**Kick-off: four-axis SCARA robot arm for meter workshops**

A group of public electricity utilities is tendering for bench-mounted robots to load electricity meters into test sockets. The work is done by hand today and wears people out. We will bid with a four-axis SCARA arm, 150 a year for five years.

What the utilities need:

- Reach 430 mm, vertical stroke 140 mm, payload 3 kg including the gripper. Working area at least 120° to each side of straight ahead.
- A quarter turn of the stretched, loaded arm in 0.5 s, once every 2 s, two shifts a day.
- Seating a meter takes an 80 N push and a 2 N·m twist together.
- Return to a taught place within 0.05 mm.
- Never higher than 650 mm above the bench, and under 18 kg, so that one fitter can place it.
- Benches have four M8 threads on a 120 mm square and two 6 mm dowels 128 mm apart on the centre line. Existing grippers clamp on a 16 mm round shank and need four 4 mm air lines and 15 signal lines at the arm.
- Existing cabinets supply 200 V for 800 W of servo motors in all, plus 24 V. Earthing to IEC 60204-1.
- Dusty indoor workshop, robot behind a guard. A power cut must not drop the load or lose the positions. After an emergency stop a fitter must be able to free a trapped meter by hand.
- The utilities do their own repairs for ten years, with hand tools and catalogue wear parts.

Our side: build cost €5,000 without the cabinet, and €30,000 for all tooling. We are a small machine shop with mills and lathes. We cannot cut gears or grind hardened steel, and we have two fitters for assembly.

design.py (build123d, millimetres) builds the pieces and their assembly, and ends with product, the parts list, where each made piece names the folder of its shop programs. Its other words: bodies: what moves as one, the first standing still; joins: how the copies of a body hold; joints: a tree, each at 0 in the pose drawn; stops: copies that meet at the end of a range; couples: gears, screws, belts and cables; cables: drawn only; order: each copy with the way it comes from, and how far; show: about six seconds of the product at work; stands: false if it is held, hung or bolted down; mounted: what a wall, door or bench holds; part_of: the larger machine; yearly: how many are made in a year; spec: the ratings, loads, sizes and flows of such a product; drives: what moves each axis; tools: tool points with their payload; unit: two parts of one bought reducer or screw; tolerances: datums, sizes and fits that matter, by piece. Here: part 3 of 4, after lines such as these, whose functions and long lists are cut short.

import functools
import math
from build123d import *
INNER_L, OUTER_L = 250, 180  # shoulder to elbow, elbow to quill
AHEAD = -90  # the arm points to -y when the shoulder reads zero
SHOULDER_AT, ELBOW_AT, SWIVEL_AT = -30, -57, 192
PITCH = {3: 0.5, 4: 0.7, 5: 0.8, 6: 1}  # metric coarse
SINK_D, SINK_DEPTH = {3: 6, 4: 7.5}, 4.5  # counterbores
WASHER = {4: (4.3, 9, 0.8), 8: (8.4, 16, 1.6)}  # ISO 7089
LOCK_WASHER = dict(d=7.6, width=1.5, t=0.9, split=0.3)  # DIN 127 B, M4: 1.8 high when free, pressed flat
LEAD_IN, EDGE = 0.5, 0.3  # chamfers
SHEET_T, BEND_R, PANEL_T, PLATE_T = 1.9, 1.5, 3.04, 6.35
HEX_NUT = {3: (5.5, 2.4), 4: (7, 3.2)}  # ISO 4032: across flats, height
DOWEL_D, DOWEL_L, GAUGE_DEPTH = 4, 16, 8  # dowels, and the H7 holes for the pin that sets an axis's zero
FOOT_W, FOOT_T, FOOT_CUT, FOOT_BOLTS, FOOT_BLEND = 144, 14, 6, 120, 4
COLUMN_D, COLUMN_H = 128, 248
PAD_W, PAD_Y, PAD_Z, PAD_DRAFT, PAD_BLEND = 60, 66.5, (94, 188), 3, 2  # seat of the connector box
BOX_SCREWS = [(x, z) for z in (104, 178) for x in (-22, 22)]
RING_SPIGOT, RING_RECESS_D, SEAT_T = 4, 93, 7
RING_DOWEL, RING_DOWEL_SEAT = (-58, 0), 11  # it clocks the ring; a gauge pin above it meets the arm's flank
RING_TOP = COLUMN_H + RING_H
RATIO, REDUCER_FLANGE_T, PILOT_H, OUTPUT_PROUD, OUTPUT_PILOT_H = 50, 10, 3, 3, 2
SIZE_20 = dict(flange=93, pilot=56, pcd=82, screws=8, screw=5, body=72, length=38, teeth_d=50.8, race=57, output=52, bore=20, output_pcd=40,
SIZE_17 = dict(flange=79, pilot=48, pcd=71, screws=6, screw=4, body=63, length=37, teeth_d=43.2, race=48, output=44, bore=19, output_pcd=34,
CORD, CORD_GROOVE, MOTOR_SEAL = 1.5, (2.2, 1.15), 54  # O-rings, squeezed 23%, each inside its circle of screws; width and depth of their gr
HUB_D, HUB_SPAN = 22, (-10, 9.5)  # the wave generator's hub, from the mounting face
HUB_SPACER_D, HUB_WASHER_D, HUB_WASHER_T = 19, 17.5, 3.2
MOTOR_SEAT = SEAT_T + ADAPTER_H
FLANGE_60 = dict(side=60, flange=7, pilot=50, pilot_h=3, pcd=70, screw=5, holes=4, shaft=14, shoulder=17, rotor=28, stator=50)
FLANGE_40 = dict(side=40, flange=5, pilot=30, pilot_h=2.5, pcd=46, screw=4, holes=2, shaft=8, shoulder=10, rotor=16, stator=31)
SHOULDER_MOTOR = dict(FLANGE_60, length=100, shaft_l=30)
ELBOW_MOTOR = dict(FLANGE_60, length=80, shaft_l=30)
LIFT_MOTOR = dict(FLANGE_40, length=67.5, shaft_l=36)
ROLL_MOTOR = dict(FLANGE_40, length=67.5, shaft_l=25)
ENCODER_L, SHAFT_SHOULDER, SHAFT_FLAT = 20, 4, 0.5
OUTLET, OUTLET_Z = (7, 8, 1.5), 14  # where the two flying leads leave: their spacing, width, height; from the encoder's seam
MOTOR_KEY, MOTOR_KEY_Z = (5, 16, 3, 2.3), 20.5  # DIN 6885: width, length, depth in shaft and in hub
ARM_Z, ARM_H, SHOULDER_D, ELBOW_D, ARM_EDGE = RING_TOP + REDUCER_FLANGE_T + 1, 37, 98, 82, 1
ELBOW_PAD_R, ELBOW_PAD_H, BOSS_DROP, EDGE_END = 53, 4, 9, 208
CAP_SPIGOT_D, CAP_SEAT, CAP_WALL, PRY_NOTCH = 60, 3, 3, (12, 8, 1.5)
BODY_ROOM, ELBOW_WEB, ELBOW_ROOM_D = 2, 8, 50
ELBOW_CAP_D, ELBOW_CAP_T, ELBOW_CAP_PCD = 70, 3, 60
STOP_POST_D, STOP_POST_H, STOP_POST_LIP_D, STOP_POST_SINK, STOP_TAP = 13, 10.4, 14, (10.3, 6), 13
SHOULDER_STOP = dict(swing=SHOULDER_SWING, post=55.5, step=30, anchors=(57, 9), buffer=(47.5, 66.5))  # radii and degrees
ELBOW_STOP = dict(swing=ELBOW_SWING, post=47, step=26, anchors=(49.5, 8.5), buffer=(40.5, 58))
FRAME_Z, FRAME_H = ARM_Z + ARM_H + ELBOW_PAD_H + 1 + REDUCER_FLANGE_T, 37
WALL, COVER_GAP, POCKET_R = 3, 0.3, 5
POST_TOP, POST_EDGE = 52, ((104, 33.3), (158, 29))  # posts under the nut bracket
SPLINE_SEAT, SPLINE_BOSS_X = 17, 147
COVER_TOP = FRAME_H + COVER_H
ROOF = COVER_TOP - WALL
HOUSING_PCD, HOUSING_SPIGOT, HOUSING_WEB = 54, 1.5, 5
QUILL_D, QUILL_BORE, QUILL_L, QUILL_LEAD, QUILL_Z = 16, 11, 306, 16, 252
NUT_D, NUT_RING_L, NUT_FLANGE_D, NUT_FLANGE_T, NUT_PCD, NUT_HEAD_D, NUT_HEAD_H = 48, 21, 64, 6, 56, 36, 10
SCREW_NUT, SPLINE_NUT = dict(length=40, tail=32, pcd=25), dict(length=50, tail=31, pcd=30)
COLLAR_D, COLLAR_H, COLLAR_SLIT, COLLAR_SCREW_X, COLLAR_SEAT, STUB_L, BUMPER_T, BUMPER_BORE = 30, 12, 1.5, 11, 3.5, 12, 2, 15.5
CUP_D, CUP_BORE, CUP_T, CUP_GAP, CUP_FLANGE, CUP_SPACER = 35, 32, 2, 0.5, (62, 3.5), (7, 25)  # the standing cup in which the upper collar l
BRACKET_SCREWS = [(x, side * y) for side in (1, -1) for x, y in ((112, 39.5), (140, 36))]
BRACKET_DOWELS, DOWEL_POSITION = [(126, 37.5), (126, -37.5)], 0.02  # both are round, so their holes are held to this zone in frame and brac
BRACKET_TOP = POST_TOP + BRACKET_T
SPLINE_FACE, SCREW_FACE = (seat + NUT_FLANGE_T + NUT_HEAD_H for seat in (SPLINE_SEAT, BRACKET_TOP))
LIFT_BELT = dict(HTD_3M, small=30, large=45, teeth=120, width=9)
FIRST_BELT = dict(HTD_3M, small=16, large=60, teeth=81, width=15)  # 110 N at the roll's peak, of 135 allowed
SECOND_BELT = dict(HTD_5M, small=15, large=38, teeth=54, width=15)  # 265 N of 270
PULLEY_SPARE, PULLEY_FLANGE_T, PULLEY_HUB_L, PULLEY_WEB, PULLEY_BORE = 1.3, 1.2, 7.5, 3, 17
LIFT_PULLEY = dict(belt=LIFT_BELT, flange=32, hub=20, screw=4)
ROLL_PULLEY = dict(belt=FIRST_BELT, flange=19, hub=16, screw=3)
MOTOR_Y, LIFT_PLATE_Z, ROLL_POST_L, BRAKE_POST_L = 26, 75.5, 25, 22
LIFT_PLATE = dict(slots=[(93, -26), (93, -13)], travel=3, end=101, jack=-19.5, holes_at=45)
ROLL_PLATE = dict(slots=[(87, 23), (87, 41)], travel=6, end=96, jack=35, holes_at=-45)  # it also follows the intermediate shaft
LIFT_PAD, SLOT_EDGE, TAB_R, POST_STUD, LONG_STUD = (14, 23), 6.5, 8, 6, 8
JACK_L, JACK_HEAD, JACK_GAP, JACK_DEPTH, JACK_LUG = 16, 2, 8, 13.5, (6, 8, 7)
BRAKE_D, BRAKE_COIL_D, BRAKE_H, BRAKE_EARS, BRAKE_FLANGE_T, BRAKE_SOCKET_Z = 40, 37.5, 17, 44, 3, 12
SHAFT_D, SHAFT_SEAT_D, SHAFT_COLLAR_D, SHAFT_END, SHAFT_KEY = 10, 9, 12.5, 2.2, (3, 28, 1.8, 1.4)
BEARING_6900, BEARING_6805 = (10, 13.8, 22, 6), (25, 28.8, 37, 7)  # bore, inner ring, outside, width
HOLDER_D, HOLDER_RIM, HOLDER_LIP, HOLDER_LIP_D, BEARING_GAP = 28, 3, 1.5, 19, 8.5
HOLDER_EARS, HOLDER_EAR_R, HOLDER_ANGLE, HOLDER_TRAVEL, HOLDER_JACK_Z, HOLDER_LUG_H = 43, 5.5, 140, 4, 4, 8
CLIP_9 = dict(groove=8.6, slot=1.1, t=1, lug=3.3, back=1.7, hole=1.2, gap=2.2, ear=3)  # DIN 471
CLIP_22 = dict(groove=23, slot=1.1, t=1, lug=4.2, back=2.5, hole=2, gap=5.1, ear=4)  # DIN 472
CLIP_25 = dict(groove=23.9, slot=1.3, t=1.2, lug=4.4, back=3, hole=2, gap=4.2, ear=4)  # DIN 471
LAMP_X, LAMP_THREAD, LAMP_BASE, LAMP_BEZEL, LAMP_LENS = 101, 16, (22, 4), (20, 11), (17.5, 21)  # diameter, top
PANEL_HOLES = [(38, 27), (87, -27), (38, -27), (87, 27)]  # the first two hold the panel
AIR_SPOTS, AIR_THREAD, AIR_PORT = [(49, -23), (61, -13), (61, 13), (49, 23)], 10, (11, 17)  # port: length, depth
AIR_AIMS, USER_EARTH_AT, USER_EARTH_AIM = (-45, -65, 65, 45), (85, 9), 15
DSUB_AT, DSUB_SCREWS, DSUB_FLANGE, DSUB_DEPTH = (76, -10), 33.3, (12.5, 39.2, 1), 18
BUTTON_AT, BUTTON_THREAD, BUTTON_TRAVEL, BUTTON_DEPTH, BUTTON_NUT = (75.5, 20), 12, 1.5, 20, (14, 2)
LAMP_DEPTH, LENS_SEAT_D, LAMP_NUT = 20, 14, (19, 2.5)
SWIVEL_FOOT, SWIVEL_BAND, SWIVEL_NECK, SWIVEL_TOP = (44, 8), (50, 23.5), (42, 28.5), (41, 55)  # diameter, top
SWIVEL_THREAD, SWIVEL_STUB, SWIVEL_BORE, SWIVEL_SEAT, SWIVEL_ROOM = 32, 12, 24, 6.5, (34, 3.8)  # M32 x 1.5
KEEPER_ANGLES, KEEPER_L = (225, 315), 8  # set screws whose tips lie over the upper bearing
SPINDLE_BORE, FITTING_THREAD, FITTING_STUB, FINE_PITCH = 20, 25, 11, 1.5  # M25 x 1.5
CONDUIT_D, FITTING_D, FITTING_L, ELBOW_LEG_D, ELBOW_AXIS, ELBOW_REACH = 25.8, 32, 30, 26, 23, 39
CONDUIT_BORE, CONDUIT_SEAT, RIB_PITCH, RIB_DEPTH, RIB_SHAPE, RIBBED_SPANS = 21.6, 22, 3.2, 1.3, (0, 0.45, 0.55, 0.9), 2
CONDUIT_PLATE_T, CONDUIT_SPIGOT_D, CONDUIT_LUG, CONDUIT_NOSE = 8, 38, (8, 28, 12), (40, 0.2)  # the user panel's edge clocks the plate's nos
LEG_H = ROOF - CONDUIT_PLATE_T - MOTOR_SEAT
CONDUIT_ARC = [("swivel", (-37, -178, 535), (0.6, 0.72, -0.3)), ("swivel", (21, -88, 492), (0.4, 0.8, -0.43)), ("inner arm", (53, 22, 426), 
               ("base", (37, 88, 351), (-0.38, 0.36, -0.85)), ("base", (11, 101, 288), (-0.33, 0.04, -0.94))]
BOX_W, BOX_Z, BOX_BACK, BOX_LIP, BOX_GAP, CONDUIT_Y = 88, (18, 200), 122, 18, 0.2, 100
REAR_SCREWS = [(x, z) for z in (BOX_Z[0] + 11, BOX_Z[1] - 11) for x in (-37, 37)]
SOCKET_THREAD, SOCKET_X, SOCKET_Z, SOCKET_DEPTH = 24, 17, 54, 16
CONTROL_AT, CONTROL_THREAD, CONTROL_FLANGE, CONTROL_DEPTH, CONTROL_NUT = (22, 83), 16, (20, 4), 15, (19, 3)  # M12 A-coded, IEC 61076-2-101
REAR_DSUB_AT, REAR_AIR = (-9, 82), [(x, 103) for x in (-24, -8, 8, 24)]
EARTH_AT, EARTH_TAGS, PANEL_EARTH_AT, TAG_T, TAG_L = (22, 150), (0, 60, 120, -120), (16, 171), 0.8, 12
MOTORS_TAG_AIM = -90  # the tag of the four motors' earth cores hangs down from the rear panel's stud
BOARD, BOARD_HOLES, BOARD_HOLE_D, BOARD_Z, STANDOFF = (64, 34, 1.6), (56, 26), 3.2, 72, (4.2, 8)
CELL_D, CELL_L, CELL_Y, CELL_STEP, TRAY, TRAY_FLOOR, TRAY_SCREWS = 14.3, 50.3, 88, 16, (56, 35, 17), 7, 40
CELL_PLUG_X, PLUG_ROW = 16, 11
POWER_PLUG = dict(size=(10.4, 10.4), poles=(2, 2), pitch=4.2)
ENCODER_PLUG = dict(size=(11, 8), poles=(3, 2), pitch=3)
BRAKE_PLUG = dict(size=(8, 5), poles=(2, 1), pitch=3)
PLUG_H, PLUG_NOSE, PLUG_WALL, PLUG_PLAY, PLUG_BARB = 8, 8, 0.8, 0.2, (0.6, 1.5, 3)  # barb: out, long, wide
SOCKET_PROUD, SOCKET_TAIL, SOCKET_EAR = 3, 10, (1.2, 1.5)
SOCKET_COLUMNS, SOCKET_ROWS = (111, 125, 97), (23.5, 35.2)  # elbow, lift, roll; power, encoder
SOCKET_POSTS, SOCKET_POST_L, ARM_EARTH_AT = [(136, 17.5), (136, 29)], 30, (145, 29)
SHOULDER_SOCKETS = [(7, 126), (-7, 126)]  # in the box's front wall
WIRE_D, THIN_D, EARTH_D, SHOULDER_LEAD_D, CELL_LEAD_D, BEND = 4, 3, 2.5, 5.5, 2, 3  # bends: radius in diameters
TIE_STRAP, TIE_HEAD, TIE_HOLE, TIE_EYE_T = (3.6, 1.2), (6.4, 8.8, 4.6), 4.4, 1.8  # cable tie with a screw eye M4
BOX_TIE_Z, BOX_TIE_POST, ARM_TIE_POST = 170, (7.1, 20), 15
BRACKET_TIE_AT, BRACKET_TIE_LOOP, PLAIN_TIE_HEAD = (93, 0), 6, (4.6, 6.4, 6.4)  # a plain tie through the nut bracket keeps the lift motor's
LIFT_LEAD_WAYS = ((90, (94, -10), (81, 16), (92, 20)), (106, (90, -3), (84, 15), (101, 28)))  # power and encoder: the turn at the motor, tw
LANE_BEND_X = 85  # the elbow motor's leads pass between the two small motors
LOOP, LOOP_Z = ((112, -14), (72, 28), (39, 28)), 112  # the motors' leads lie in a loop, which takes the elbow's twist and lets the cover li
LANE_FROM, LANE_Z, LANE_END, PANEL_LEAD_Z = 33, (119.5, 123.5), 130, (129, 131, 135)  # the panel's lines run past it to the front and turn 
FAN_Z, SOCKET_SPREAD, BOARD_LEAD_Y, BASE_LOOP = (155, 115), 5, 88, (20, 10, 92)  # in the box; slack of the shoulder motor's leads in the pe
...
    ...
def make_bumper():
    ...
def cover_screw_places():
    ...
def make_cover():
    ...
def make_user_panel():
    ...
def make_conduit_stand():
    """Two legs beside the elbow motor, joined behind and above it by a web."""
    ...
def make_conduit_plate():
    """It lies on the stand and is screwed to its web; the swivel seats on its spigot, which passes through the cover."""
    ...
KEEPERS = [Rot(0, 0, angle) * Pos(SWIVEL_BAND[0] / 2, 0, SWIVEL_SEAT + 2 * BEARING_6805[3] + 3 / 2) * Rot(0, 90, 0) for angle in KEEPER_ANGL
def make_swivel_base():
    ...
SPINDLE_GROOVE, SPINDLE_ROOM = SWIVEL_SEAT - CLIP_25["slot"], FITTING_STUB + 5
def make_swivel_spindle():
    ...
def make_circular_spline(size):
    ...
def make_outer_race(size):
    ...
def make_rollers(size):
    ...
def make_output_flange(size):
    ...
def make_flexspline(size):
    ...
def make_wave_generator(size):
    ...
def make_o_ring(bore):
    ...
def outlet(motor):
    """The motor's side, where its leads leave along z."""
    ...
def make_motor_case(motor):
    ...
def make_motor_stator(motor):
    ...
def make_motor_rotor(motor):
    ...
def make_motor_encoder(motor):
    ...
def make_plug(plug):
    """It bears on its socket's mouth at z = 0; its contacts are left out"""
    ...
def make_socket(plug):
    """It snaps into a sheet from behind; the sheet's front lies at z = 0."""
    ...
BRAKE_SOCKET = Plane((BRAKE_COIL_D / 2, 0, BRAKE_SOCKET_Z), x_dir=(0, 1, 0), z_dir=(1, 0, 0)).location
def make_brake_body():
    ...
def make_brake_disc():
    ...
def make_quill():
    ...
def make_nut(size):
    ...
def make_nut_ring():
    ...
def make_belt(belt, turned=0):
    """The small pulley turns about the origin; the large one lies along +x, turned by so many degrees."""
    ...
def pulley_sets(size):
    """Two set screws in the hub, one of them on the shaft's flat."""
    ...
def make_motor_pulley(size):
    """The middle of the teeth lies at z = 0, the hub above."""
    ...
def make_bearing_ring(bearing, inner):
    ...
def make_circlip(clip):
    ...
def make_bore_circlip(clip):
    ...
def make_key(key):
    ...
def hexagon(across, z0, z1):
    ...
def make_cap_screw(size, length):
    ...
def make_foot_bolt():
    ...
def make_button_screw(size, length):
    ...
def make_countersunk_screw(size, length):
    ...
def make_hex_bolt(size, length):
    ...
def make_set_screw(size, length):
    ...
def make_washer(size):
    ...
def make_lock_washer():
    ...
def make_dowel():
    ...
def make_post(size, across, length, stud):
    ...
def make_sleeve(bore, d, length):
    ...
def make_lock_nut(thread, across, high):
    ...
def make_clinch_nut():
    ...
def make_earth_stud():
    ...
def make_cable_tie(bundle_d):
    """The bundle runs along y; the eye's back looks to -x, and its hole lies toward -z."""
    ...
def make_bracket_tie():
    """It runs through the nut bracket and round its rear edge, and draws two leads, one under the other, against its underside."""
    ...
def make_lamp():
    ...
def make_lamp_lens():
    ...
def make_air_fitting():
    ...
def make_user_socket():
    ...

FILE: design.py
def make_button_body():
    with BuildPart() as body:
        revolve(half_section((0, -2.6), (9.2, -2.6), (9.2, 1.5), (14, 1.5, 0.8), (14, 0), (BUTTON_THREAD, 0), (BUTTON_THREAD, -12), (10, -12), (10, -BUTTON_DEPTH), (0, -BUTTON_DEPTH)), Axis.Z)
    return body.part


def make_button_cap():
    with BuildPart() as cap:
        revolve(half_section((0, -1), (9, -1), (9, 1.8, EDGE), (0, 1.8)), Axis.Z)
    return cap.part


def make_round_socket(pins):
    with BuildPart() as socket:
        revolve(half_section((0, 2), (20, 2), (20, 13), (SOCKET_THREAD, 13, LEAD_IN), (SOCKET_THREAD, 2.5), (29, 2.5, LEAD_IN), (29, 0), (SOCKET_THREAD, 0), (SOCKET_THREAD, -9), (21, -9), (21, -SOCKET_DEPTH), (0, -SOCKET_DEPTH)), Axis.Z)
        rounds([spot for circle in pins["circles"] for spot in bolt_circle(*circle)], pins["d"], 2, 10, Mode.ADD)
        rounds([ORIGIN], pins["d"], 2, pins["middle"], Mode.ADD)
        with Locations(Rot(0, 0, pins["key"]) * Pos(10, 0, 2)):  # polarising key
            Box(2, 2, 10, align=ON_END)
    return socket.part


def make_control_socket():
    flange, face = CONTROL_FLANGE
    with BuildPart() as socket:
        revolve(half_section((0, face - 0.5), (8.4, face - 0.5), (8.4, -5), (12, -5), (12, face), (flange, face, 0.4), (flange, 0), (CONTROL_THREAD, 0), (CONTROL_THREAD, -CONTROL_DEPTH), (0, -CONTROL_DEPTH)), Axis.Z)
        rounds(bolt_circle(5.5, 4, 45) + [ORIGIN], 1, -5, face)
    return socket.part


def latch_windows(places):
    with Locations(*places):
        Box(7, 11, 2.4, mode=Mode.SUBTRACT)
        Box(3, 11, 1.6, align=(Align.CENTER, Align.CENTER, Align.MAX))


def make_conduit_elbow():
    crown, bore, throat = ELBOW_AXIS + (FITTING_D - ELBOW_LEG_D) / 2, SPINDLE_BORE + 0.5, 17
    spout, mouth, barb = Pos(0, 0, ELBOW_AXIS) * Rot(0, 90, 0), CONDUIT_D + 0.4, CONDUIT_SEAT + (2 + RIB_SHAPE[2]) * RIB_PITCH
    with BuildPart() as elbow:
        revolve(half_section((0, -FITTING_STUB), (FITTING_THREAD, -FITTING_STUB, 1), (FITTING_THREAD, 0), (30, 0), (30, 2), (ELBOW_LEG_D, 4), (ELBOW_LEG_D, crown), (0, crown)), Axis.Z)
        with Locations((0, 0, crown)):
            Sphere(ELBOW_LEG_D / 2, arc_size1=0, align=ON_END)
        for x, z, d in ((0, crown, ELBOW_LEG_D - 0.3), (18, ELBOW_AXIS, FITTING_D - 1)):
            with BuildSketch(Plane.YZ.offset(x)):
                with Locations((0, z)):
                    Circle(d / 2)
        loft()
        add(spout * Solid.revolve(half_section((0, 18), (FITTING_D, 18, LEAD_IN), (FITTING_D, ELBOW_REACH - 4), (CONDUIT_D + 2, ELBOW_REACH), (0, ELBOW_REACH)), 360, Axis.Z))
        latch_windows([Pos(28, 0, ELBOW_AXIS) * Rot(a, 0, 0) * Pos(0, 0, FITTING_D / 2 - 0.4) for a in (30, 90, 150, 210, 270, 330)])
        rounds([ORIGIN], bore, -FITTING_STUB, ELBOW_AXIS + bore / 2 - 3)
        add(spout * Solid.revolve(half_section((0, 0), (bore - 0.2, 0), (bore - 0.2, CONDUIT_SEAT), (mouth, CONDUIT_SEAT), (mouth, barb), (CONDUIT_D - 1, barb), (CONDUIT_D - 1, barb + 0.4), (mouth, barb + 1.2),
                                               (mouth, ELBOW_REACH), (0, ELBOW_REACH)), 360, Axis.Z), mode=Mode.SUBTRACT)
        revolve(Face(Wire.make_circle(bore / 2 - 0.2, level(ELBOW_AXIS - throat))), Axis((throat, 0, ELBOW_AXIS - throat), (0, 1, 0)), 90, mode=Mode.SUBTRACT)
    return elbow.part


def make_conduit_gland():
    with BuildPart() as gland:
        revolve(half_section((SPINDLE_BORE, -FITTING_STUB), (FITTING_THREAD, -FITTING_STUB, 1), (FITTING_THREAD, 0), (FITTING_D, 0), (FITTING_D, FITTING_L - 4), (CONDUIT_D + 2, FITTING_L),
                             (CONDUIT_D + 0.4, FITTING_L), (CONDUIT_D + 0.4, 10), (SPINDLE_BORE, 10)), Axis.Z)
        hexagon(FITTING_D + 1, 0, 6)
        rounds([ORIGIN], SPINDLE_BORE, 0, 6)
        latch_windows([Rot(0, 0, a) * Pos(FITTING_D / 2 - 0.4, 0, 19) * Rot(0, 90, 0) for a in range(0, 360, 60)])
    return gland.part


def conduit_path():
    """The conduit's middle line over the inner arm, from its seat in the elbow."""
    along = way(SPOUT, 1, 0, 0)
    stations = [(xyz(SPOUT, x, 0, ELBOW_AXIS), along) for x in (CONDUIT_SEAT, ELBOW_REACH)] + [station[1:] for station in CONDUIT_ARC[:RIBBED_SPANS]]
    spans = []
    for (start, out), (end, back) in zip(stations, stations[1:]):
        handle = math.dist(start, end) / 3
        spans.append(Edge.make_bezier(start, Vector(start) + Vector(out).normalized() * handle, Vector(end) - Vector(back).normalized() * handle, end))
    return Wire(spans)


def make_conduit():
    """The length that turns with the swivel; the rest, which flexes, is among the cables, without its ribs"""
    path, side = conduit_path(), Vector(way(SPOUT, 0, 1, 0))
    runs = [(k + share) * RIB_PITCH for k in range(int(path.length / RIB_PITCH)) for share in RIB_SHAPE][:-2] + [path.length]
    outside, inside = [], []
    for k, run in enumerate(runs):
        spot, along = path.position_at(run / path.length), path.tangent_at(run / path.length)
        side = (side - along * side.dot(along)).normalized()
        outside.append(Wire.make_circle(CONDUIT_D / 2 - (RIB_DEPTH if k % 4 > 1 and run < path.length else 0), Plane(spot, side, along)))
        if k % 8 == 0 or run == path.length:
            inside.append(Wire.make_circle(CONDUIT_BORE / 2, Plane(spot, side, along)))
    with BuildPart() as conduit:
        add(Solid.make_loft(outside, ruled=True))
        add(Solid.make_loft(inside, ruled=True), mode=Mode.SUBTRACT)
    return conduit.part


def make_earth_tag():
    with BuildPart() as tag:
        with BuildSketch():
            Circle(4)
            Rectangle(4, TAG_L, align=(Align.CENTER, Align.MIN))
            Circle(WASHER[4][0] / 2, mode=Mode.SUBTRACT)
        extrude(amount=TAG_T)
        with Locations((0, TAG_L, 0)):
            Box(4, 6, 3.5, align=(Align.CENTER, Align.MAX, Align.MIN))
    return tag.part


def cell_places():
    return [Pos(-CELL_L / 2, side * CELL_STEP / 2, TRAY_FLOOR + CELL_D / 2) * Rot(0, 90, 0) for side in (1, -1)]


def make_cell_tray():
    with BuildPart() as tray:
        Box(*TRAY, align=ON_END)
        with Locations(*cell_places()):
            Cylinder(CELL_D / 2, CELL_L, align=ON_END, mode=Mode.SUBTRACT)
        rounds(bolt_circle(TRAY_SCREWS, 2), 3, 0, TRAY_FLOOR)
    return tray.part


def make_cell():
    with BuildPart() as cell:
        revolve(half_section((0, 0), (CELL_D, 0, 0.4), (CELL_D, CELL_L - 1.2, 0.4), (5, CELL_L - 1.2), (5, CELL_L), (0, CELL_L)), Axis.Z)
    return cell.part


# ---- Places
TURNED = Rot(0, 0, AHEAD + SHOULDER_AT)
ARM = TURNED * Pos(0, 0, ARM_Z)
OUTER = TURNED * Pos(INNER_L, 0, FRAME_Z) * Rot(0, 0, ELBOW_AT)
REDUCER_1, OUTPUT_1 = Pos(0, 0, RING_TOP), TURNED * Pos(0, 0, RING_TOP)
REDUCER_2, OUTPUT_2 = OUTER * FLIP, TURNED * Pos(INNER_L, 0, FRAME_Z) * FLIP
MOTOR_1, MOTOR_2 = REDUCER_1 * Pos(0, 0, -MOTOR_SEAT) * Rot(0, 0, 90), REDUCER_2 * Pos(0, 0, -MOTOR_SEAT)
MOTOR_3, MOTOR_4 = OUTER * Pos(*LIFT_MOTOR_AT, LIFT_PLATE_Z), OUTER * Pos(*ROLL_MOTOR_AT, ROLL_PLATE_Z + PLATE_T) * FLIP
ROTOR_3, ROTOR_4 = MOTOR_3 * Rot(0, 0, LIFT_HEADING), MOTOR_4 * Rot(0, 0, -ROLL_ROTOR_AT)
PULLEY_3, PULLEY_4 = ROTOR_3 * Pos(0, 0, LIFT_BELT_Z - LIFT_PLATE_Z), OUTER * Pos(*ROLL_MOTOR_AT, FIRST_BELT_Z) * Rot(0, 0, ROLL_ROTOR_AT)
SPLINE, SCREW_RING = OUTER * Pos(*NOSE, SPLINE_FACE), OUTER * Pos(*NOSE, SCREW_FACE)
SCREW, SHAFT = SCREW_RING * Rot(0, 0, LIFT_HEADING), OUTER * Pos(SHAFT_X, 0) * Rot(0, 0, 180)
QUILL, BRAKE = OUTER * Pos(*NOSE, QUILL_Z - FRAME_Z), OUTER * Pos(*LIFT_MOTOR_AT, BRAKE_Z)
COLLARS = [QUILL * Pos(0, 0, STUB_L) * Rot(0, 0, 20), QUILL * Pos(0, 0, QUILL_L) * Rot(0, 0, 165) * FLIP]
CONDUIT_PLATE, SWIVEL = OUTER * Pos(0, 0, MOTOR_SEAT + LEG_H), OUTER * Pos(0, 0, COVER_TOP)
SPOUT = SWIVEL * Pos(0, 0, SWIVEL_TOP[1]) * Rot(0, 0, SWIVEL_AT)
PANEL, LAMP, DECK = OUTER * Pos(0, 0, ROOF), OUTER * Pos(LAMP_X, 0, COVER_TOP), OUTER * Pos(0, 0, SOCKET_PLATE_Z + SHEET_T)
BUTTON = PANEL * Pos(*BUTTON_AT)
BOX_INSIDE, REAR = rear_face(PAD_Y + SHEET_T).location, rear_face(REAR_Y).location
BOARD_PLACE = rear_face(PAD_Y + STANDOFF[1]).location * Pos(0, -BOARD_Z)
TRAY_PLACE, GLAND = Pos(0, CELL_Y, BOX_Z[0] + SHEET_T), Pos(0, CONDUIT_Y, BOX_Z[1])
EARTH = BOX_INSIDE * Pos(EARTH_AT[0], -EARTH_AT[1])
STUDS = [(REAR * Pos(*REAR_STUD, -PANEL_T) * FLIP * Rot(0, 0, -90), PANEL_T), (DECK * Pos(*ARM_EARTH_AT) * Rot(0, 0, 180), SHEET_T),
         (PANEL * Pos(*USER_EARTH_AT, -PANEL_T) * Rot(0, 0, USER_EARTH_AIM + 90) * FLIP, PANEL_T)]  # each with the sheet that it is pressed through
MOTORS_TAG = STUDS[0][0] * Pos(0, 0, TAG_T) * Rot(0, 0, MOTORS_TAG_AIM)
TAGS = [EARTH * Pos(0, 0, k * TAG_T) * Rot(0, 0, angle) for k, angle in enumerate(EARTH_TAGS)] + [place for place, _ in STUDS] + [MOTORS_TAG]
STUD_SEATS = [place * Pos(0, 0, TAG_T) for place in (MOTORS_TAG, STUDS[1][0], STUDS[2][0])]  # on the uppermost tag of each stud

EARTH_SEAT, ON_LOCK_WASHER = EARTH * Pos(0, 0, len(EARTH_TAGS) * TAG_T), Pos(0, 0, LOCK_WASHER["t"])
BOX_TIE, ARM_TIE = Plane((0, CONDUIT_Y, BOX_TIE_Z), (0, 1, 0), (1, 0, 0)).location, OUTER * Plane(ARM_TIE_AT, (0, 0, 1), (1, 0, 0)).location
BOX_TIE_FOOT, ARM_TIE_FOOT = rear_face(PAD_Y).location * Pos(BOX_TIE_AT[0], -BOX_TIE_AT[1]), DECK * Pos(*SOCKET_POSTS[0])
JACKS = [OUTER * Pos(0, 0, z) * place for z, place in ((LIFT_PLATE_Z, jack_place(LIFT_PLATE)), (ROLL_PLATE_Z, jack_place(ROLL_PLATE)), (POST_TOP, HOLDER_JACK))]
SOCKETS, CONTROL = [REAR * Pos(side * SOCKET_X, -SOCKET_Z) for side in (1, -1)], REAR * Pos(CONTROL_AT[0], -CONTROL_AT[1])
POWER_SOCKETS, ENCODER_SOCKETS = ([BOX_INSIDE * Pos(x, -z)] + [DECK * Pos(*spot) for spot in row] for (x, z), row in zip(SHOULDER_SOCKETS, ARM_SOCKETS))
USER_SOCKETS = [PANEL * Pos(*DSUB_AT), REAR * Pos(REAR_DSUB_AT[0], -REAR_DSUB_AT[1]) * Rot(0, 0, 90)]
AIR_FITTINGS = [PANEL * Pos(*spot) * Rot(0, 0, aim + 180) for spot, aim in zip(AIR_SPOTS, AIR_AIMS)] + [REAR * Pos(x, -z) * Rot(0, 0, 90) for x, z in REAR_AIR]
STOP_POSTS = [Pos(*SHOULDER_STOP_HOLES[0], RING_TOP), *[ARM * Pos(*spot) * FLIP for spot in anchors(SHOULDER_STOP)],
              ARM * Pos(*ELBOW_STOP_HOLES[0], ARM_H + ELBOW_PAD_H), *[OUTER * Pos(*spot) * FLIP for spot in anchors(ELBOW_STOP)]]
STOP_SEATS = [place * Pos(0, 0, STOP_POST_H - STOP_POST_SINK[1]) for place in STOP_POSTS]
CLAMP_SEATS = [OUTER * Pos(x, y, z) for spots, z in ((LIFT_PLATE["slots"], LIFT_PLATE_Z + PLATE_T), (ROLL_PLATE["slots"], ROLL_PLATE_Z + PLATE_T), (HOLDER_HOLES, BRACKET_TOP)) for x, y in spots]
CLINCH_SEATS = [REAR * Pos(x, -z, -PANEL_T) for x, z in REAR_SCREWS] + [CONDUIT_PLATE * place * Pos(0, 0, -CONDUIT_LUG[0]) for place in WEB_SCREWS]
CORD_SINK = CORD_GROOVE[1] - CORD / 2


def each(place, spots, z, part, upward=False):
    """A copy at each spot; an upward screw is driven from below."""
    return [place * Pos(x, y, z) * (FLIP if upward else Pos()) * part for x, y in spots]


# ---- Harness
def xyz(place, *spot):
    return [round(v, 3) for v in (place * Pos(*spot)).position]


def way(place, *direction):
    return [round(v, 4) for v in (Rot(*place.orientation) * Pos(*direction)).position]


def lead(body, place, corners, d):
    """Points along a lead that runs straight from corner to corner and bends round each."""
    spots, radius = [Vector(xyz(place, *corner)) for corner in corners], BEND * d
    ways = [(b - a).normalized() for a, b in zip(spots, spots[1:])]
    points = [(spots[0], ways[0])]
    for spot, before, after in zip(spots[1:], ways, ways[1:]):
        half = math.radians(before.get_angle(after)) / 2
        crown = spot + (after - before).normalized() * radius * (1 / math.cos(half) - 1)
        points += [(spot - before * radius * math.tan(half), before), (crown, (before + after).normalized()), (spot + after * radius * math.tan(half), after)]
    points.append((spots[-1], ways[-1]))
    apart = [point for point, last in zip(points, [None] + points) if last is None or (point[0] - last[0]).length > 0.2]
    return [[body, [round(v, 2) for v in spot], [round(v, 3) for v in heading]] for spot, heading in apart]


def in_conduit(u, v):
    """From the elbow's mouth to the gland; u lies toward the inside of the elbow's bend, v across it."""
    stations, across, points = CONDUIT_ARC + [("base", (0, CONDUIT_Y, BOX_Z[1] + FITTING_L), (0, 0, -1))], Vector(way(SPOUT, 0, 1, 0)), []
    for body, centre, heading in stations:
        heading = Vector(heading).normalized()
        across = (across - heading * across.dot(heading)).normalized()
        points.append([body, [round(c, 2) for c in Vector(centre) + across.cross(heading) * u + across * v], [round(c, 3) for c in heading]])
    return points


def turning_room(d):
    """What a lead needs to leave its terminal straight and turn a corner."""
    return BEND * d + 2


def cable(body, finish, d, corners):
    return {"d": d, "finish": finish, "through": lead(body, Pos() if body == "base" else OUTER, corners, d)}


def strand(number, finish, d, in_arm, in_box, leaves=FAN_Z[0]):
    """One of the leads in the conduit, with its corners in the outer arm and those in the connector box, where it leaves the bundle at the height given."""
    u, v = STRANDS[number]
    x, y, _ = xyz(Rot(0, 0, SWIVEL_AT), u, v, 0)
    conduit = in_conduit(u, v)
    gland = conduit[-1][1]
    return {"d": d, "finish": finish, "through":
            lead("outer arm", OUTER, in_arm + [(x, y, in_arm[-1][2]), (x, y, ROOF)], d) + lead("swivel", SPOUT, [(u, v, -FITTING_STUB), (u, v, ELBOW_AXIS - u), (ELBOW_REACH, v, ELBOW_AXIS - u)], d)
            + conduit + lead("base", Pos(), [(*gland[:2], BOX_Z[1] - FITTING_STUB), (*gland[:2], leaves)] + in_box, d)}


def in_loop(lane):
    """The corners of the service loop for one lane of the bundle."""
    inward, up = BUNDLE[lane]
    return [(x + inward / 2, y + inward, LOOP_Z + up) for x, y in LOOP]


def from_plug(x, y, lane):
    """From a plug on the socket plate, through the tie and round the loop."""
    (inward, up), top = BUNDLE[lane], SOCKET_PLATE_Z + SHEET_T + SOCKET_PROUD + PLUG_H
    ahead, z = ARM_TIE_AT[0] - inward, ARM_TIE_AT[2] + up
    turn = max(z, top + BEND * WIRE_D)
    return [(x, y, top), (x, y, turn), (ahead, SOCKET_ROWS[1] - inward, turn), (ahead, LOOP[0][1] + inward, z)] + in_loop(lane)


def turned_back(x, y, z, lane, height):
    """A line from the cover's panel turns at x and runs back to the swivel."""
    return [(x, y, z), (x, lane, height), (LANE_FROM, lane, height)]


def to_rear(x, z, depth, d):
    """Down the box and into the back of a socket of the rear panel."""
    y = REAR_Y - depth
    return [(x, y - turning_room(d), FAN_Z[1]), (x, y - turning_room(d), z), (x, y, z)]


def off_tag(number, frame=Pos()):
    """The end of an earth tag's barrel, and the corner beyond it."""
    return [xyz(frame.inverse() * TAGS[number], 0, TAG_L + reach, 1.8) for reach in (0, turning_room(EARTH_D))]


def air_tube(number, spot, aim, turn, lane, rear):
    z, y, top = ROOF - AIR_PORT[1], REAR_Y - AIR_PORT[1], rear[1] + AIR_PORT[0]
    outward = [(*polar(reach, aim, spot), z) for reach in (AIR_PORT[0], (turn[1] - spot[1]) / math.sin(math.radians(aim)))]
    return strand(number, "blue plastic", WIRE_D, outward + turned_back(*turn, z, lane, LANE_Z[1]), [(rear[0], y, top + BEND * WIRE_D), (rear[0], y, top)])


def off_motor(place, motor, side):
    """Where a flying lead leaves its motor."""
    return xyz(place * outlet(motor).location, side * OUTLET[0] / 2, 0, OUTLET[2])


def flying_leads(row, finish):
    """Those of the three motors in the outer arm, each to its socket."""
    side, bend, tail = 1 - 2 * row, BEND * WIRE_D, SOCKET_PLATE_Z - SOCKET_TAIL
    elbow, lift, roll = (off_motor(OUTER.inverse() * place, motor, side) for place, motor in ((MOTOR_2, ELBOW_MOTOR), (MOTOR_3, LIFT_MOTOR), (MOTOR_4, ROLL_MOTOR)))
    across, tied, (turn, *under, above) = tail - bend, POST_TOP - WIRE_D / 2 - row * WIRE_D, LIFT_LEAD_WAYS[row]
    routes = [([elbow, (LIFT_MOTOR_AT[0] - bend, *elbow[1:]), (LIFT_MOTOR_AT[0] + bend, elbow[1], across), (LANE_BEND_X + side, elbow[1], across)], across),
              ([lift, (turn, *lift[1:]), *[(*spot, tied) for spot in under], (*above, across - WIRE_D)], across - WIRE_D), ([roll], roll[2])]
    return [cable("outer arm", finish, WIRE_D, corners + [(*socket, z), (*socket, tail)]) for (corners, z), socket in zip(routes, ARM_SOCKETS[row])]


def shoulder_leads(side, socket, finish, d):
    """The motor's flying lead, which hangs in a loop so that the box can be drawn off, and the lead from its plug to the rear panel."""
    (x, z), start, (wide, near, low) = socket, off_motor(MOTOR_1, SHOULDER_MOTOR, -side), BASE_LOOP
    far, top, pin = start[1] + BEND * d, PAD_Y + SHEET_T + SOCKET_PROUD + PLUG_H, (side * SOCKET_X, SOCKET_Z - SOCKET_SPREAD)
    return [cable("base", finish, d, [start, (start[0], far, start[2]), (side * wide, far, low), (x, near, low), (x, near, z), (x, PAD_Y - SOCKET_TAIL, z)]),
            cable("base", finish, d, [(x, top, z), (x, top + turning_room(d), z)] + to_rear(*pin, SOCKET_DEPTH, d)[1:])]


def cell_lead(side):
    x, y, z = side * (CELL_L / 2 + 1.4), CELL_Y + side * CELL_STEP / 2, BOX_Z[0] + SHEET_T + TRAY[2]
    return cable("base", "red rubber", CELL_LEAD_D, [(x, y, z), (x, y, z + turning_room(CELL_LEAD_D))] + [(side * CELL_PLUG_X, out, BOARD_Z - PLUG_ROW) for out in (BOARD_LEAD_Y, BOARD_FACE)])


LEAD_COLOURS, BOARD_FACE = ("orange rubber", "green rubber"), PAD_Y + STANDOFF[1] + BOARD[2]
MOTOR_LEADS = [[(7, 3), (1, 2), (0, 4)], [(12, 0), (6, 1), (5, 6)]]  # power and encoder; elbow, lift and roll: the place in the conduit and the lane in the loop
AIR_LEADS, USER_LEAD, CONTROL_LEAD, ARM_EARTH_LEAD, PANEL_EARTH_LEAD = (9, 2, 11, 10), 3, 4, (13, 5), 17


# ---- Entries of the parts list
def copies(name, last=1, first=1):
    return [f"{name}-{k}" for k in range(first, last + 1)]


def one_each(*names):
    return [f"{name}-1" for name in names]


def made(name, material, finish, **more):
    return {name: {"folder": name.lower().replace(" ", "_"), "material": material, "finish": finish, **more}}


def bought(name, sold_as, material, finish, grams, threads=(), **more):
    return {name: {"bought": sold_as, "material": material, "finish": finish, "grams": grams, **({"threads": list(threads)} if threads else {}), **more}}


def threads(spots, d, z0, z1, male=False, pitch=None):
    return [{"male": male, "d": d, "pitch": pitch or PITCH[d], "from": [x, y, z0], "to": [x, y, z1]} for x, y in spots]


REDUCER_PARTS, MOTOR_PARTS = ("circular spline", "bearing race", "crossed rollers", "output flange", "flexspline", "wave generator"), ("case", "stator", "rotor", "encoder")


def reducer_pieces(joint, size, sold_as, grams):
    tapped_in = {"circular spline": threads(reducer_holes(size), size["screw"], 0, REDUCER_FLANGE_T), "output flange": threads(output_holes(size), 5, size["length"], size["length"] - MOTOR_TAP)}
    return {name: entry for part, mass in zip(REDUCER_PARTS, grams)
            for name, entry in bought(f"{joint} {part}", sold_as, "alloy steel", "blackened steel" if part == "circular spline" else "bright steel", mass, tapped_in.get(part, ())).items()}


def motor_pieces(joint, motor, sold_as, grams):
    end_thread = threads([ORIGIN], 5, motor["shaft_l"], motor["shaft_l"] - 12) if motor["holes"] == 4 else ()
    looks = (("aluminium", "black paint"), ("electrical steel and copper", "copper"), ("steel", "bright steel"), ("PBT-GF30", "black plastic"))
    return {name: entry for part, look, mass in zip(MOTOR_PARTS, looks, grams)
            for name, entry in bought(f"{joint} motor {part}", sold_as, *look, mass, end_thread if part == "rotor" else ()).items()}


def belt_piece(name, belt, grams):
    return bought(name, f"timing belt HTD {belt['pitch']}M, {belt['width']} wide, endless, {belt['teeth'] * belt['pitch']} long, {belt['teeth']} teeth", "rubber", "black rubber", grams, flexible=True)


def pulley_piece(name, size, grams):
    set_threads = [{"male": False, "d": size["screw"], "pitch": PITCH[size["screw"]], "from": xyz(place, 0, 0, flat), "to": xyz(place, 0, 0, flat + (size["hub"] - FLANGE_40["shaft"]) / 2)}
                   for place, flat in zip(pulley_sets(size), (SHAFT_FLAT, 0))]
    return bought(name, f"flanged HTD 3M belt pulley with hub, {size['belt']['small']} teeth, bore 8", "aluminium", "aluminium", grams, set_threads)


def post_piece(name, size, across, length, stud, grams):
    return bought(name, f"male-female hexagon standoff M{size} x {length} + {stud}, {across} across flats, steel", "steel", "zinc steel", grams,
                  threads([ORIGIN], size, 0, -stud, male=True) + threads([ORIGIN], size, length, length - BLIND_TAP))


def put(names, direction=None, travel=30):
    """A step of the order; a bare name stands for its only copy."""
    names = [names if names.startswith("@") else f"{names}-1"] if isinstance(names, str) else names
    return {"put": names, **({"from": list(direction), "travel": travel} if direction else {})}


def group(name, direction, travel, *steps):
    """Built aside, then put in as one."""
    return [{"group": name, "steps": [step for entry in steps for step in (entry if isinstance(entry, list) else [entry])]}, put(f"@{name}", direction, travel)]


def motor_unit(joint):
    return put(one_each(*[f"{joint} motor {part}" for part in MOTOR_PARTS]))


def stop_steps(first, last, direction, screws):
    return [put(copies("Stop post", last, first), direction, 15), put(screws, direction, 25)]


def keyed_motor(joint, number, place, direction):
    return group(f"{joint.lower()} motor", direction, 40, motor_unit(joint), put([f"Hub spacer-{number}"], way(place, 0, 0, 1), 30), put([f"Motor key-{number}"], way(place, 1, 0, 0), 6))


def earth_steps(number, direction, *more_tags):
    return [put([copy], direction, 15) for copy in (f"Earth tag-{len(EARTH_TAGS) + number}", *more_tags, f"Earth lock washer-{number}", f"Earth nut-{number}")]


def connectors(kind, first, last):
    return copies(f"Motor power {kind}", last, first) + copies(f"Encoder {kind}", last, first)


def bearing(name, number):
    return [f"{name} outer ring-{number}", f"{name} inner ring-{number}"]


def collar_steps(number, bumper, direction):
    place = COLLARS[number - 1]
    return [put(bumper, direction, 20), put([f"Stop collar-{number}"], direction, 30),
            put([f"Collar screw-{number}"], way(place * COLLAR_SCREW, 0, 0, 1), 20), put([f"Collar set screw-{number}"], way(place * COLLAR_SET, 0, 0, 1), 10)]


def radial_steps(name, places):
    return [put([f"{name}-{k}"], way(place, 0, 0, 1), 12) for k, place in enumerate(places, 1)]


def jack_steps(number):
    return [put([f"{name}-{number}"], way(JACKS[number - 1], 0, 0, 1), 20) for name in ("Jack nut", "Jack screw")]


def looped(name, how="wound"):
    return {"put": [f"{name}-1"], "in_place": how}


def hinge(name, on, moves, at, **more):
    return {"name": name, "type": "hinge", "on": on, "moves": moves, "at": at, "axis": [0, 0, 1], **more}


if __name__ == "__main__":
    hub_spacer, hub_washer, motor_key, stop_post, dowel = make_hub_spacer(), make_hub_washer(), make_key(MOTOR_KEY), make_stop_post(), make_dowel()
    collar, bumper, nut_ring, air_fitting, side_cover, tag = make_stop_collar(), make_bumper(), make_nut_ring(), make_air_fitting(), make_side_cover(), make_earth_tag()
    user_socket, air_nut, socket_nut, cell, lock_washer = make_user_socket(), make_lock_nut(AIR_THREAD, 12, 3), make_lock_nut(SOCKET_THREAD, 28, 3.5), make_cell(), make_lock_washer()
    washer, set_screw, jack, jack_nut, standoff = make_washer(4), make_set_screw(4, 6), make_hex_bolt(3, JACK_L), make_lock_nut(3, *HEX_NUT[3]), make_sleeve(3, *STANDOFF)
    flange_seal, motor_seal, clinch_nut, stud, earth_nut = make_o_ring(SIZE_20["seals"][0]), make_o_ring(MOTOR_SEAL), make_clinch_nut(), make_earth_stud(), make_lock_nut(4, *HEX_NUT[4])
    power_socket, power_plug, encoder_socket, encoder_plug = (make(plug) for plug in (POWER_PLUG, ENCODER_PLUG) for make in (make_socket, make_plug))
    assembly = Compound(children=[
        Location() * make_pedestal(),  # Pedestal-1
        Pos(*FOOT_HOLES[0], FOOT_T) * make_washer(8),  # Foot washer-1
        Pos(*FOOT_HOLES[0], FOOT_T + WASHER[8][2]) * make_foot_bolt(),  # Foot bolt-1
        Pos(*RING_DOWEL, COLUMN_H - RING_DOWEL_SEAT + 1) * dowel,  # Ring dowel-1
        Pos(0, 0, COLUMN_H) * make_support_ring(),  # Support ring-1
        *each(Pos(), RING_HOLES, RING_TOP - SINK_DEPTH, make_cap_screw(4, 16)),  # Ring screw
        Pos(0, 0, RING_TOP - MOTOR_SEAT) * make_shoulder_adapter(),  # Shoulder motor adapter-1
        *each(Pos(), reducer_holes(SIZE_20), RING_TOP - MOTOR_SEAT, make_cap_screw(5, 30), upward=True),  # Shoulder reducer screw
        REDUCER_1 * make_circular_spline(SIZE_20),  # Shoulder circular spline-1
        REDUCER_1 * make_outer_race(SIZE_20),  # Shoulder bearing race-1
        REDUCER_1 * make_rollers(SIZE_20),  # Shoulder crossed rollers-1
        OUTPUT_1 * make_output_flange(SIZE_20),  # Shoulder output flange-1
        OUTPUT_1 * make_flexspline(SIZE_20),  # Shoulder flexspline-1
        MOTOR_1 * Pos(0, 0, MOTOR_SEAT) * make_wave_generator(SIZE_20),  # Shoulder wave generator-1
        *[REDUCER_1 * Pos(0, 0, z) * flange_seal for z in (CORD_SINK, -SEAT_T - CORD_SINK)],  # Shoulder flange O-ring
        MOTOR_1 * Pos(0, 0, CORD_SINK) * motor_seal,  # Shoulder motor O-ring-1
        REDUCER_1 * Pos(0, 0, SIZE_20["length"] - CORD_SINK) * make_o_ring(SIZE_20["seals"][1]),  # Shoulder output O-ring-1
        MOTOR_1 * make_motor_case(SHOULDER_MOTOR),  # Shoulder motor case-1
        MOTOR_1 * make_motor_stator(SHOULDER_MOTOR),  # Shoulder motor stator-1
        MOTOR_1 * make_motor_rotor(SHOULDER_MOTOR),  # Shoulder motor rotor-1
        MOTOR_1 * make_motor_encoder(SHOULDER_MOTOR),  # Shoulder motor encoder-1
        *[screw for place in (MOTOR_1, MOTOR_2) for screw in each(place, motor_holes(FLANGE_60), -FLANGE_60["flange"], make_cap_screw(5, 16), upward=True)],  # Large motor screw
        *[place * Pos(0, 0, SHAFT_SHOULDER) * hub_spacer for place in (MOTOR_1, MOTOR_2)],  # Hub spacer
        *[place * Pos(FLANGE_60["shaft"] / 2 - MOTOR_KEY[2], 0, MOTOR_KEY_Z) * motor_key for place in (MOTOR_1, MOTOR_2)],  # Motor key
        *[place * Pos(0, 0, MOTOR_SEAT + HUB_SPAN[1]) * hub_washer for place in (MOTOR_1, MOTOR_2)],  # Hub washer
        *[place * Pos(0, 0, MOTOR_SEAT + HUB_SPAN[1] + HUB_WASHER_T) * make_cap_screw(5, 12) for place in (MOTOR_1, MOTOR_2)],  # Hub screw
        *[place * stop_post for place in STOP_POSTS],  # Stop post
        *[place * make_cap_screw(6, 16) for place in STOP_SEATS[:4]],  # Stop screw
        *[place * make_cap_screw(6, 12) for place in STOP_SEATS[4:]],  # Elbow stop screw
        ARM * FLIP * make_shoulder_buffer(),  # Shoulder buffer-1
        OUTER * FLIP * make_elbow_buffer(),  # Elbow buffer-1
        ARM * make_inner_arm(),  # Inner arm-1
        *each(ARM, output_holes(SIZE_20), ARM_H - CAP_SEAT, make_cap_screw(5, 16)),  # Shoulder output screw
        ARM * Pos(0, 0, ARM_H) * make_shoulder_cap(),  # Shoulder cap-1
        *each(ARM, output_holes(SIZE_17, ELBOW), ELBOW_FACE - ELBOW_WEB, make_cap_screw(5, 16), upward=True),  # Elbow output screw
        ARM * Pos(*ELBOW, ELBOW_CAP_T - BOSS_DROP) * FLIP * make_elbow_cap(),  # Elbow cap-1
        *each(ARM * Pos(*ELBOW), ELBOW_CAP_HOLES, -BOSS_DROP, make_countersunk_screw(3, 8), upward=True),  # Elbow cap screw
        REDUCER_2 * make_circular_spline(SIZE_17),  # Elbow circular spline-1
        REDUCER_2 * make_outer_race(SIZE_17),  # Elbow bearing race-1
        REDUCER_2 * make_rollers(SIZE_17),  # Elbow crossed rollers-1
        OUTPUT_2 * make_output_flange(SIZE_17),  # Elbow output flange-1
        OUTPUT_2 * make_flexspline(SIZE_17),  # Elbow flexspline-1
        MOTOR_2 * Pos(0, 0, MOTOR_SEAT) * make_wave_generator(SIZE_17),  # Elbow wave generator-1
        REDUCER_2 * Pos(0, 0, CORD_SINK) * make_o_ring(SIZE_17["seals"][0]),  # Elbow flange O-ring-1
        REDUCER_2 * Pos(0, 0, SIZE_17["length"] - CORD_SINK) * make_o_ring(SIZE_17["seals"][1]),  # Elbow output O-ring-1
        OUTER * make_outer_frame(),  # Outer frame-1
        OUTER * Pos(0, 0, SEAT_T) * make_elbow_adapter(),  # Elbow motor adapter-1
        OUTER * Pos(0, 0, SEAT_T + CORD_SINK) * flange_seal,  # Elbow adapter O-ring-1
        MOTOR_2 * Pos(0, 0, CORD_SINK) * motor_seal,  # Elbow motor O-ring-1
        *each(OUTER, reducer_holes(SIZE_17), MOTOR_SEAT - SINK_DEPTH, make_cap_screw(4, 25)),  # Elbow reducer screw
        MOTOR_2 * make_motor_case(ELBOW_MOTOR),  # Elbow motor case-1
        MOTOR_2 * make_motor_stator(ELBOW_MOTOR),  # Elbow motor stator-1
        MOTOR_2 * make_motor_rotor(ELBOW_MOTOR),  # Elbow motor rotor-1
        MOTOR_2 * make_motor_encoder(ELBOW_MOTOR),  # Elbow motor encoder-1
        SPLINE * nut_ring,  # Spline nut bearing-1
        SPLINE * make_nut(SPLINE_NUT),  # Spline nut-1
        SCREW_RING * nut_ring,  # Screw nut bearing-1
        SCREW * make_nut(SCREW_NUT),  # Screw nut-1
        *[screw for holes, z in ((NUT_HOLES, SPLINE_SEAT), (NUT_HOLES[::2], BRACKET_TOP)) for screw in each(OUTER, holes, z + NUT_FLANGE_T, make_button_screw(4, 16))],  # Nut flange screw
        *each(OUTER, NUT_HOLES[1::2], BRACKET_TOP + NUT_FLANGE_T, make_sleeve(WASHER[4][0], *CUP_SPACER)),  # Cup spacer
        OUTER * Pos(*NOSE, CUP_Z) * make_stop_cup(),  # Stop cup-1
        *each(OUTER, NUT_HOLES[1::2], CUP_FLANGE_Z + CUP_FLANGE[1], make_cap_screw(4, 45)),  # Cup screw
        SPLINE * make_roll_nut_pulley(),  # Roll nut pulley-1
        SCREW * make_lift_nut_pulley(),  # Lift nut pulley-1
        *[screw for place, nut in ((SPLINE, SPLINE_NUT), (SCREW, SCREW_NUT)) for screw in each(place, bolt_circle(nut["pcd"], 6), PULLEY_WEB, make_button_screw(4, 8))],  # Pulley screw
        QUILL * make_quill(),  # Quill-1
        *[place * collar for place in COLLARS],  # Stop collar
        *[place * COLLAR_SCREW * make_cap_screw(3, 10) for place in COLLARS],  # Collar screw
        *[place * COLLAR_SET * Pos(0, 0, 6) * set_screw for place in COLLARS],  # Collar set screw
        COLLARS[0] * Pos(0, 0, COLLAR_H) * bumper,  # Bumper-1
        COLLARS[1] * Pos(0, 0, COLLAR_H) * bumper,  # Upper bumper-1
        OUTER * Pos(*NOSE) * make_quill_housing(),  # Quill housing-1
        *each(OUTER, HOUSING_HOLES, -HOUSING_WEB, make_cap_screw(3, 10), upward=True),  # Housing screw
        OUTER * Pos(0, 0, POST_TOP) * make_nut_bracket(),  # Nut bracket-1
        *each(OUTER, BRACKET_DOWELS, POST_TOP - DOWEL_L / 2, dowel),  # Dowel
        *each(OUTER, BRACKET_SCREWS, BRACKET_TOP, make_cap_screw(4, 20)),  # Bracket screw
        OUTER * Pos(SHAFT_X, 0, POST_TOP) * Rot(0, 0, HOLDER_ANGLE) * make_shaft_holder(),  # Shaft holder-1
        *[OUTER * Pos(SHAFT_X, 0, z) * make_bearing_ring(BEARING_6900, inner=False) for z in (LOW_BEARING_Z, HIGH_BEARING_Z)],  # Shaft bearing outer ring
        *[OUTER * Pos(SHAFT_X, 0, z) * make_bearing_ring(BEARING_6900, inner=True) for z in (LOW_BEARING_Z, HIGH_BEARING_Z)],  # Shaft bearing inner ring
        SHAFT * Pos(0, 0, HIGH_BEARING_Z - BEARING_GAP) * make_bearing_spacer(),  # Bearing spacer-1
        SHAFT * Pos(0, 0, HOLDER_CLIP_Z + (CLIP_22["slot"] - CLIP_22["t"]) / 2) * make_bore_circlip(CLIP_22),  # Holder circlip-1
        SHAFT * make_intermediate_shaft(),  # Intermediate shaft-1
        SHAFT * Pos(0, 0, PINION_Z + PINION_H) * make_belt_flange(),  # Belt flange-1
        SHAFT * Pos(SHAFT_SEAT_D / 2 - SHAFT_KEY[2], 0, SHAFT_KEY_Z) * make_key(SHAFT_KEY),  # Shaft key-1
        SHAFT * Pos(0, 0, PINION_Z) * make_intermediate_pinion(),  # Intermediate pinion-1
        SHAFT * Pos(0, 0, BIG_PULLEY_Z) * make_intermediate_pulley(),  # Intermediate pulley-1
        SHAFT * Pos(0, 0, SHAFT_GROOVE + (CLIP_9["slot"] - CLIP_9["t"]) / 2) * make_circlip(CLIP_9),  # Shaft circlip-1
        OUTER * Pos(*ROLL_PLATE["slots"][0], SEAT_T) * make_post(4, 7, ROLL_POST_L, POST_STUD),  # Motor post-1
        OUTER * Pos(0, 0, ROLL_PLATE_Z) * make_roll_motor_plate(),  # Roll motor plate-1
        MOTOR_4 * make_motor_case(ROLL_MOTOR),  # Roll motor case-1
        MOTOR_4 * make_motor_stator(ROLL_MOTOR),  # Roll motor stator-1

        ROTOR_4 * make_motor_rotor(ROLL_MOTOR),  # Roll motor rotor-1
        MOTOR_4 * make_motor_encoder(ROLL_MOTOR),  # Roll motor encoder-1
        PULLEY_4 * make_motor_pulley(ROLL_PULLEY),  # Roll motor pulley-1
        *[PULLEY_4 * place * Pos(0, 0, 4) * make_set_screw(3, 4) for place in pulley_sets(ROLL_PULLEY)],  # Roll pulley set screw
        OUTER * Pos(*ROLL_MOTOR_AT, FIRST_BELT_Z) * Rot(0, 0, FIRST_HEADING) * make_belt(FIRST_BELT, -FIRST_HEADING),  # First roll belt-1
        OUTER * Pos(SHAFT_X, 0, PINION_Z + PINION_H / 2) * make_belt(SECOND_BELT),  # Second roll belt-1
        OUTER * Pos(0, 0, LIFT_PLATE_Z) * make_lift_motor_plate(),  # Lift motor plate-1
        MOTOR_3 * make_motor_case(LIFT_MOTOR),  # Lift motor case-1
        MOTOR_3 * make_motor_stator(LIFT_MOTOR),  # Lift motor stator-1
        ROTOR_3 * make_motor_rotor(LIFT_MOTOR),  # Lift motor rotor-1
        MOTOR_3 * make_motor_encoder(LIFT_MOTOR),  # Lift motor encoder-1
        PULLEY_3 * make_motor_pulley(LIFT_PULLEY),  # Lift motor pulley-1
        *[PULLEY_3 * place * Pos(0, 0, 6) * set_screw for place in pulley_sets(LIFT_PULLEY)],  # Lift pulley set screw
        OUTER * Pos(*LIFT_MOTOR_AT, LIFT_BELT_Z) * Rot(0, 0, LIFT_HEADING) * make_belt(LIFT_BELT),  # Lift belt-1
        *[screw for place in (MOTOR_3, MOTOR_4) for screw in each(place, motor_holes(FLANGE_40), -FLANGE_40["flange"], make_cap_screw(4, 10), upward=True)],  # Small motor screw
        *[place * washer for place in CLAMP_SEATS],  # Clamp washer
        *[place * Pos(0, 0, WASHER[4][2]) * make_cap_screw(4, 14) for place in CLAMP_SEATS[:4]],  # Clamp screw
        *[place * Pos(0, 0, WASHER[4][2]) * make_cap_screw(4, 20) for place in CLAMP_SEATS[4:]],  # Holder screw
        *[place * Pos(0, 0, JACK_GAP - JACK_HEAD) * jack for place in JACKS],  # Jack screw
        *[place * jack_nut for place in JACKS],  # Jack nut
        *each(OUTER, BRAKE_HOLES, LIFT_PLATE_Z + PLATE_T, make_post(3, 5.5, BRAKE_POST_L, POST_STUD)),  # Brake post
        BRAKE * make_brake_body(),  # Brake body-1
        BRAKE * BRAKE_SOCKET * make_plug(BRAKE_PLUG),  # Brake plug-1
        ROTOR_3 * Pos(0, 0, BRAKE_Z - LIFT_PLATE_Z) * make_brake_disc(),  # Brake disc-1
        *each(OUTER, BRAKE_HOLES, BRAKE_Z + BRAKE_FLANGE_T, make_cap_screw(3, 10)),  # Brake screw
        OUTER * Pos(0, 0, MOTOR_SEAT) * make_conduit_stand(),  # Conduit stand-1
        *each(OUTER, FOOT_SCREWS, MOTOR_SEAT + SHEET_T, make_cap_screw(4, 10)),  # Leg foot screw
        CONDUIT_PLATE * make_conduit_plate(),  # Conduit plate-1
        *[CONDUIT_PLATE * place * make_cap_screw(4, 14) for place in WEB_SCREWS],  # Stand screw
        *each(OUTER, SOCKET_POSTS, BRACKET_TOP, make_post(4, 7, SOCKET_POST_L, LONG_STUD)),  # Socket post
        DECK * Pos(0, 0, -SHEET_T) * make_socket_plate(),  # Socket plate-1
        DECK * Pos(*SOCKET_POSTS[1]) * make_cap_screw(4, 8),  # Socket plate screw-1
        *[place * power_socket for place in POWER_SOCKETS],  # Motor power socket
        *[place * encoder_socket for place in ENCODER_SOCKETS],  # Encoder socket
        *[place * Pos(0, 0, SOCKET_PROUD) * power_plug for place in POWER_SOCKETS],  # Motor power plug
        *[place * Pos(0, 0, SOCKET_PROUD) * encoder_plug for place in ENCODER_SOCKETS],  # Encoder plug
        ARM_TIE_FOOT * make_post(4, 7, ARM_TIE_POST, LONG_STUD),  # Arm tie post-1
        ARM_TIE * make_cable_tie(ARM_BUNDLE_D),  # Arm cable tie-1
        OUTER * Pos(0, BRACKET_TIE_AT[1], POST_TOP) * make_bracket_tie(),  # Bracket cable tie-1
        *[foot * Pos(0, 0, length + TIE_EYE_T) * make_button_screw(4, 8) for foot, length in ((ARM_TIE_FOOT, ARM_TIE_POST), (BOX_TIE_FOOT, BOX_TIE_POST[1]))],  # Tie screw
        OUTER * Pos(0, 0, FRAME_H) * make_cover(),  # Cover-1
        *[OUTER * Pos(0, 0, FRAME_H) * place * make_button_screw(3, 8) for place in cover_screw_places()],  # Cover screw
        PANEL * Pos(0, 0, -PANEL_T) * make_user_panel(),  # User panel-1
        *each(OUTER, PANEL_HOLES[:2], COVER_TOP, make_cap_screw(3, 6)),  # Panel screw
        LAMP * make_lamp(),  # Lamp-1
        LAMP * make_lamp_lens(),  # Lamp lens-1
        LAMP * Pos(0, 0, -WALL - LAMP_NUT[1]) * Rot(0, 0, 30) * make_lock_nut(LAMP_THREAD, *LAMP_NUT),  # Lamp nut-1
        BUTTON * make_button_body(),  # Brake button body-1
        BUTTON * make_button_cap(),  # Brake button cap-1
        BUTTON * Pos(0, 0, -PANEL_T - BUTTON_NUT[1]) * make_lock_nut(BUTTON_THREAD, *BUTTON_NUT),  # Brake button nut-1
        *[place * air_fitting for place in AIR_FITTINGS],  # Air fitting
        *[place * air_nut for place in AIR_FITTINGS],  # Air fitting nut
        *[place * user_socket for place in USER_SOCKETS],  # User socket
        *[screw for place in USER_SOCKETS for screw in each(place, bolt_circle(DSUB_SCREWS, 2, 90), DSUB_FLANGE[2], make_button_screw(3, 4))],  # User socket screw
        SWIVEL * make_swivel_base(),  # Swivel base-1
        *[SWIVEL * Pos(0, 0, SWIVEL_SEAT + k * BEARING_6805[3]) * make_bearing_ring(BEARING_6805, inner=False) for k in range(2)],  # Swivel bearing outer ring
        *[SWIVEL * Pos(0, 0, SWIVEL_SEAT + k * BEARING_6805[3]) * make_bearing_ring(BEARING_6805, inner=True) for k in range(2)],  # Swivel bearing inner ring
        *[SWIVEL * place * make_set_screw(3, KEEPER_L) for place in KEEPERS],  # Swivel keeper screw
        SWIVEL * make_swivel_spindle(),  # Swivel spindle-1
        SWIVEL * Pos(0, 0, SPINDLE_GROOVE + (CLIP_25["slot"] - CLIP_25["t"]) / 2) * make_circlip(CLIP_25),  # Swivel circlip-1
        SPOUT * make_conduit_elbow(),  # Conduit elbow-1
        Location() * make_conduit(),  # Conduit-1
        Location() * make_connector_box(),  # Connector box-1
        *each(BOX_INSIDE, [(x, -z) for x, z in BOX_SCREWS], 0, make_cap_screw(4, 10)),  # Box screw
        GLAND * make_conduit_gland(),  # Conduit gland-1
        GLAND * Pos(0, 0, -SHEET_T - 3.5) * make_lock_nut(FITTING_THREAD, 30, 3.5),  # Conduit gland nut-1
        *[place * tag for place in TAGS],  # Earth tag
        *[place * lock_washer for place in STUD_SEATS + [EARTH_SEAT]],  # Earth lock washer
        EARTH_SEAT * ON_LOCK_WASHER * make_cap_screw(4, 12),  # Earth screw-1
        *[place * Pos(0, 0, -sheet) * stud for place, sheet in STUDS],  # Earth stud
        *[place * ON_LOCK_WASHER * earth_nut for place in STUD_SEATS],  # Earth nut
        BOX_TIE_FOOT * make_sleeve(4, *BOX_TIE_POST),  # Box tie post-1
        BOX_TIE * make_cable_tie(BOX_BUNDLE_D),  # Box cable tie-1
        *[place * Pos(0, 0, -SHEET_T) * FLIP * clinch_nut for place in CLINCH_SEATS],  # Clinch nut
        *each(BOARD_PLACE, BOARD_SCREWS, -STANDOFF[1], standoff),  # Board standoff
        BOARD_PLACE * make_battery_board(),  # Battery board-1
        *each(BOARD_PLACE, BOARD_SCREWS, BOARD[2], make_button_screw(3, 6)),  # Board screw
        TRAY_PLACE * make_cell_tray(),  # Cell holder-1
        *each(Pos(), TRAY_HOLES, BOX_Z[0], make_button_screw(3, 8), upward=True),  # Cell holder screw
        *[TRAY_PLACE * place * cell for place in cell_places()],  # Lithium cell
        REAR * Pos(0, 0, -PANEL_T) * make_rear_panel(),  # Rear panel-1
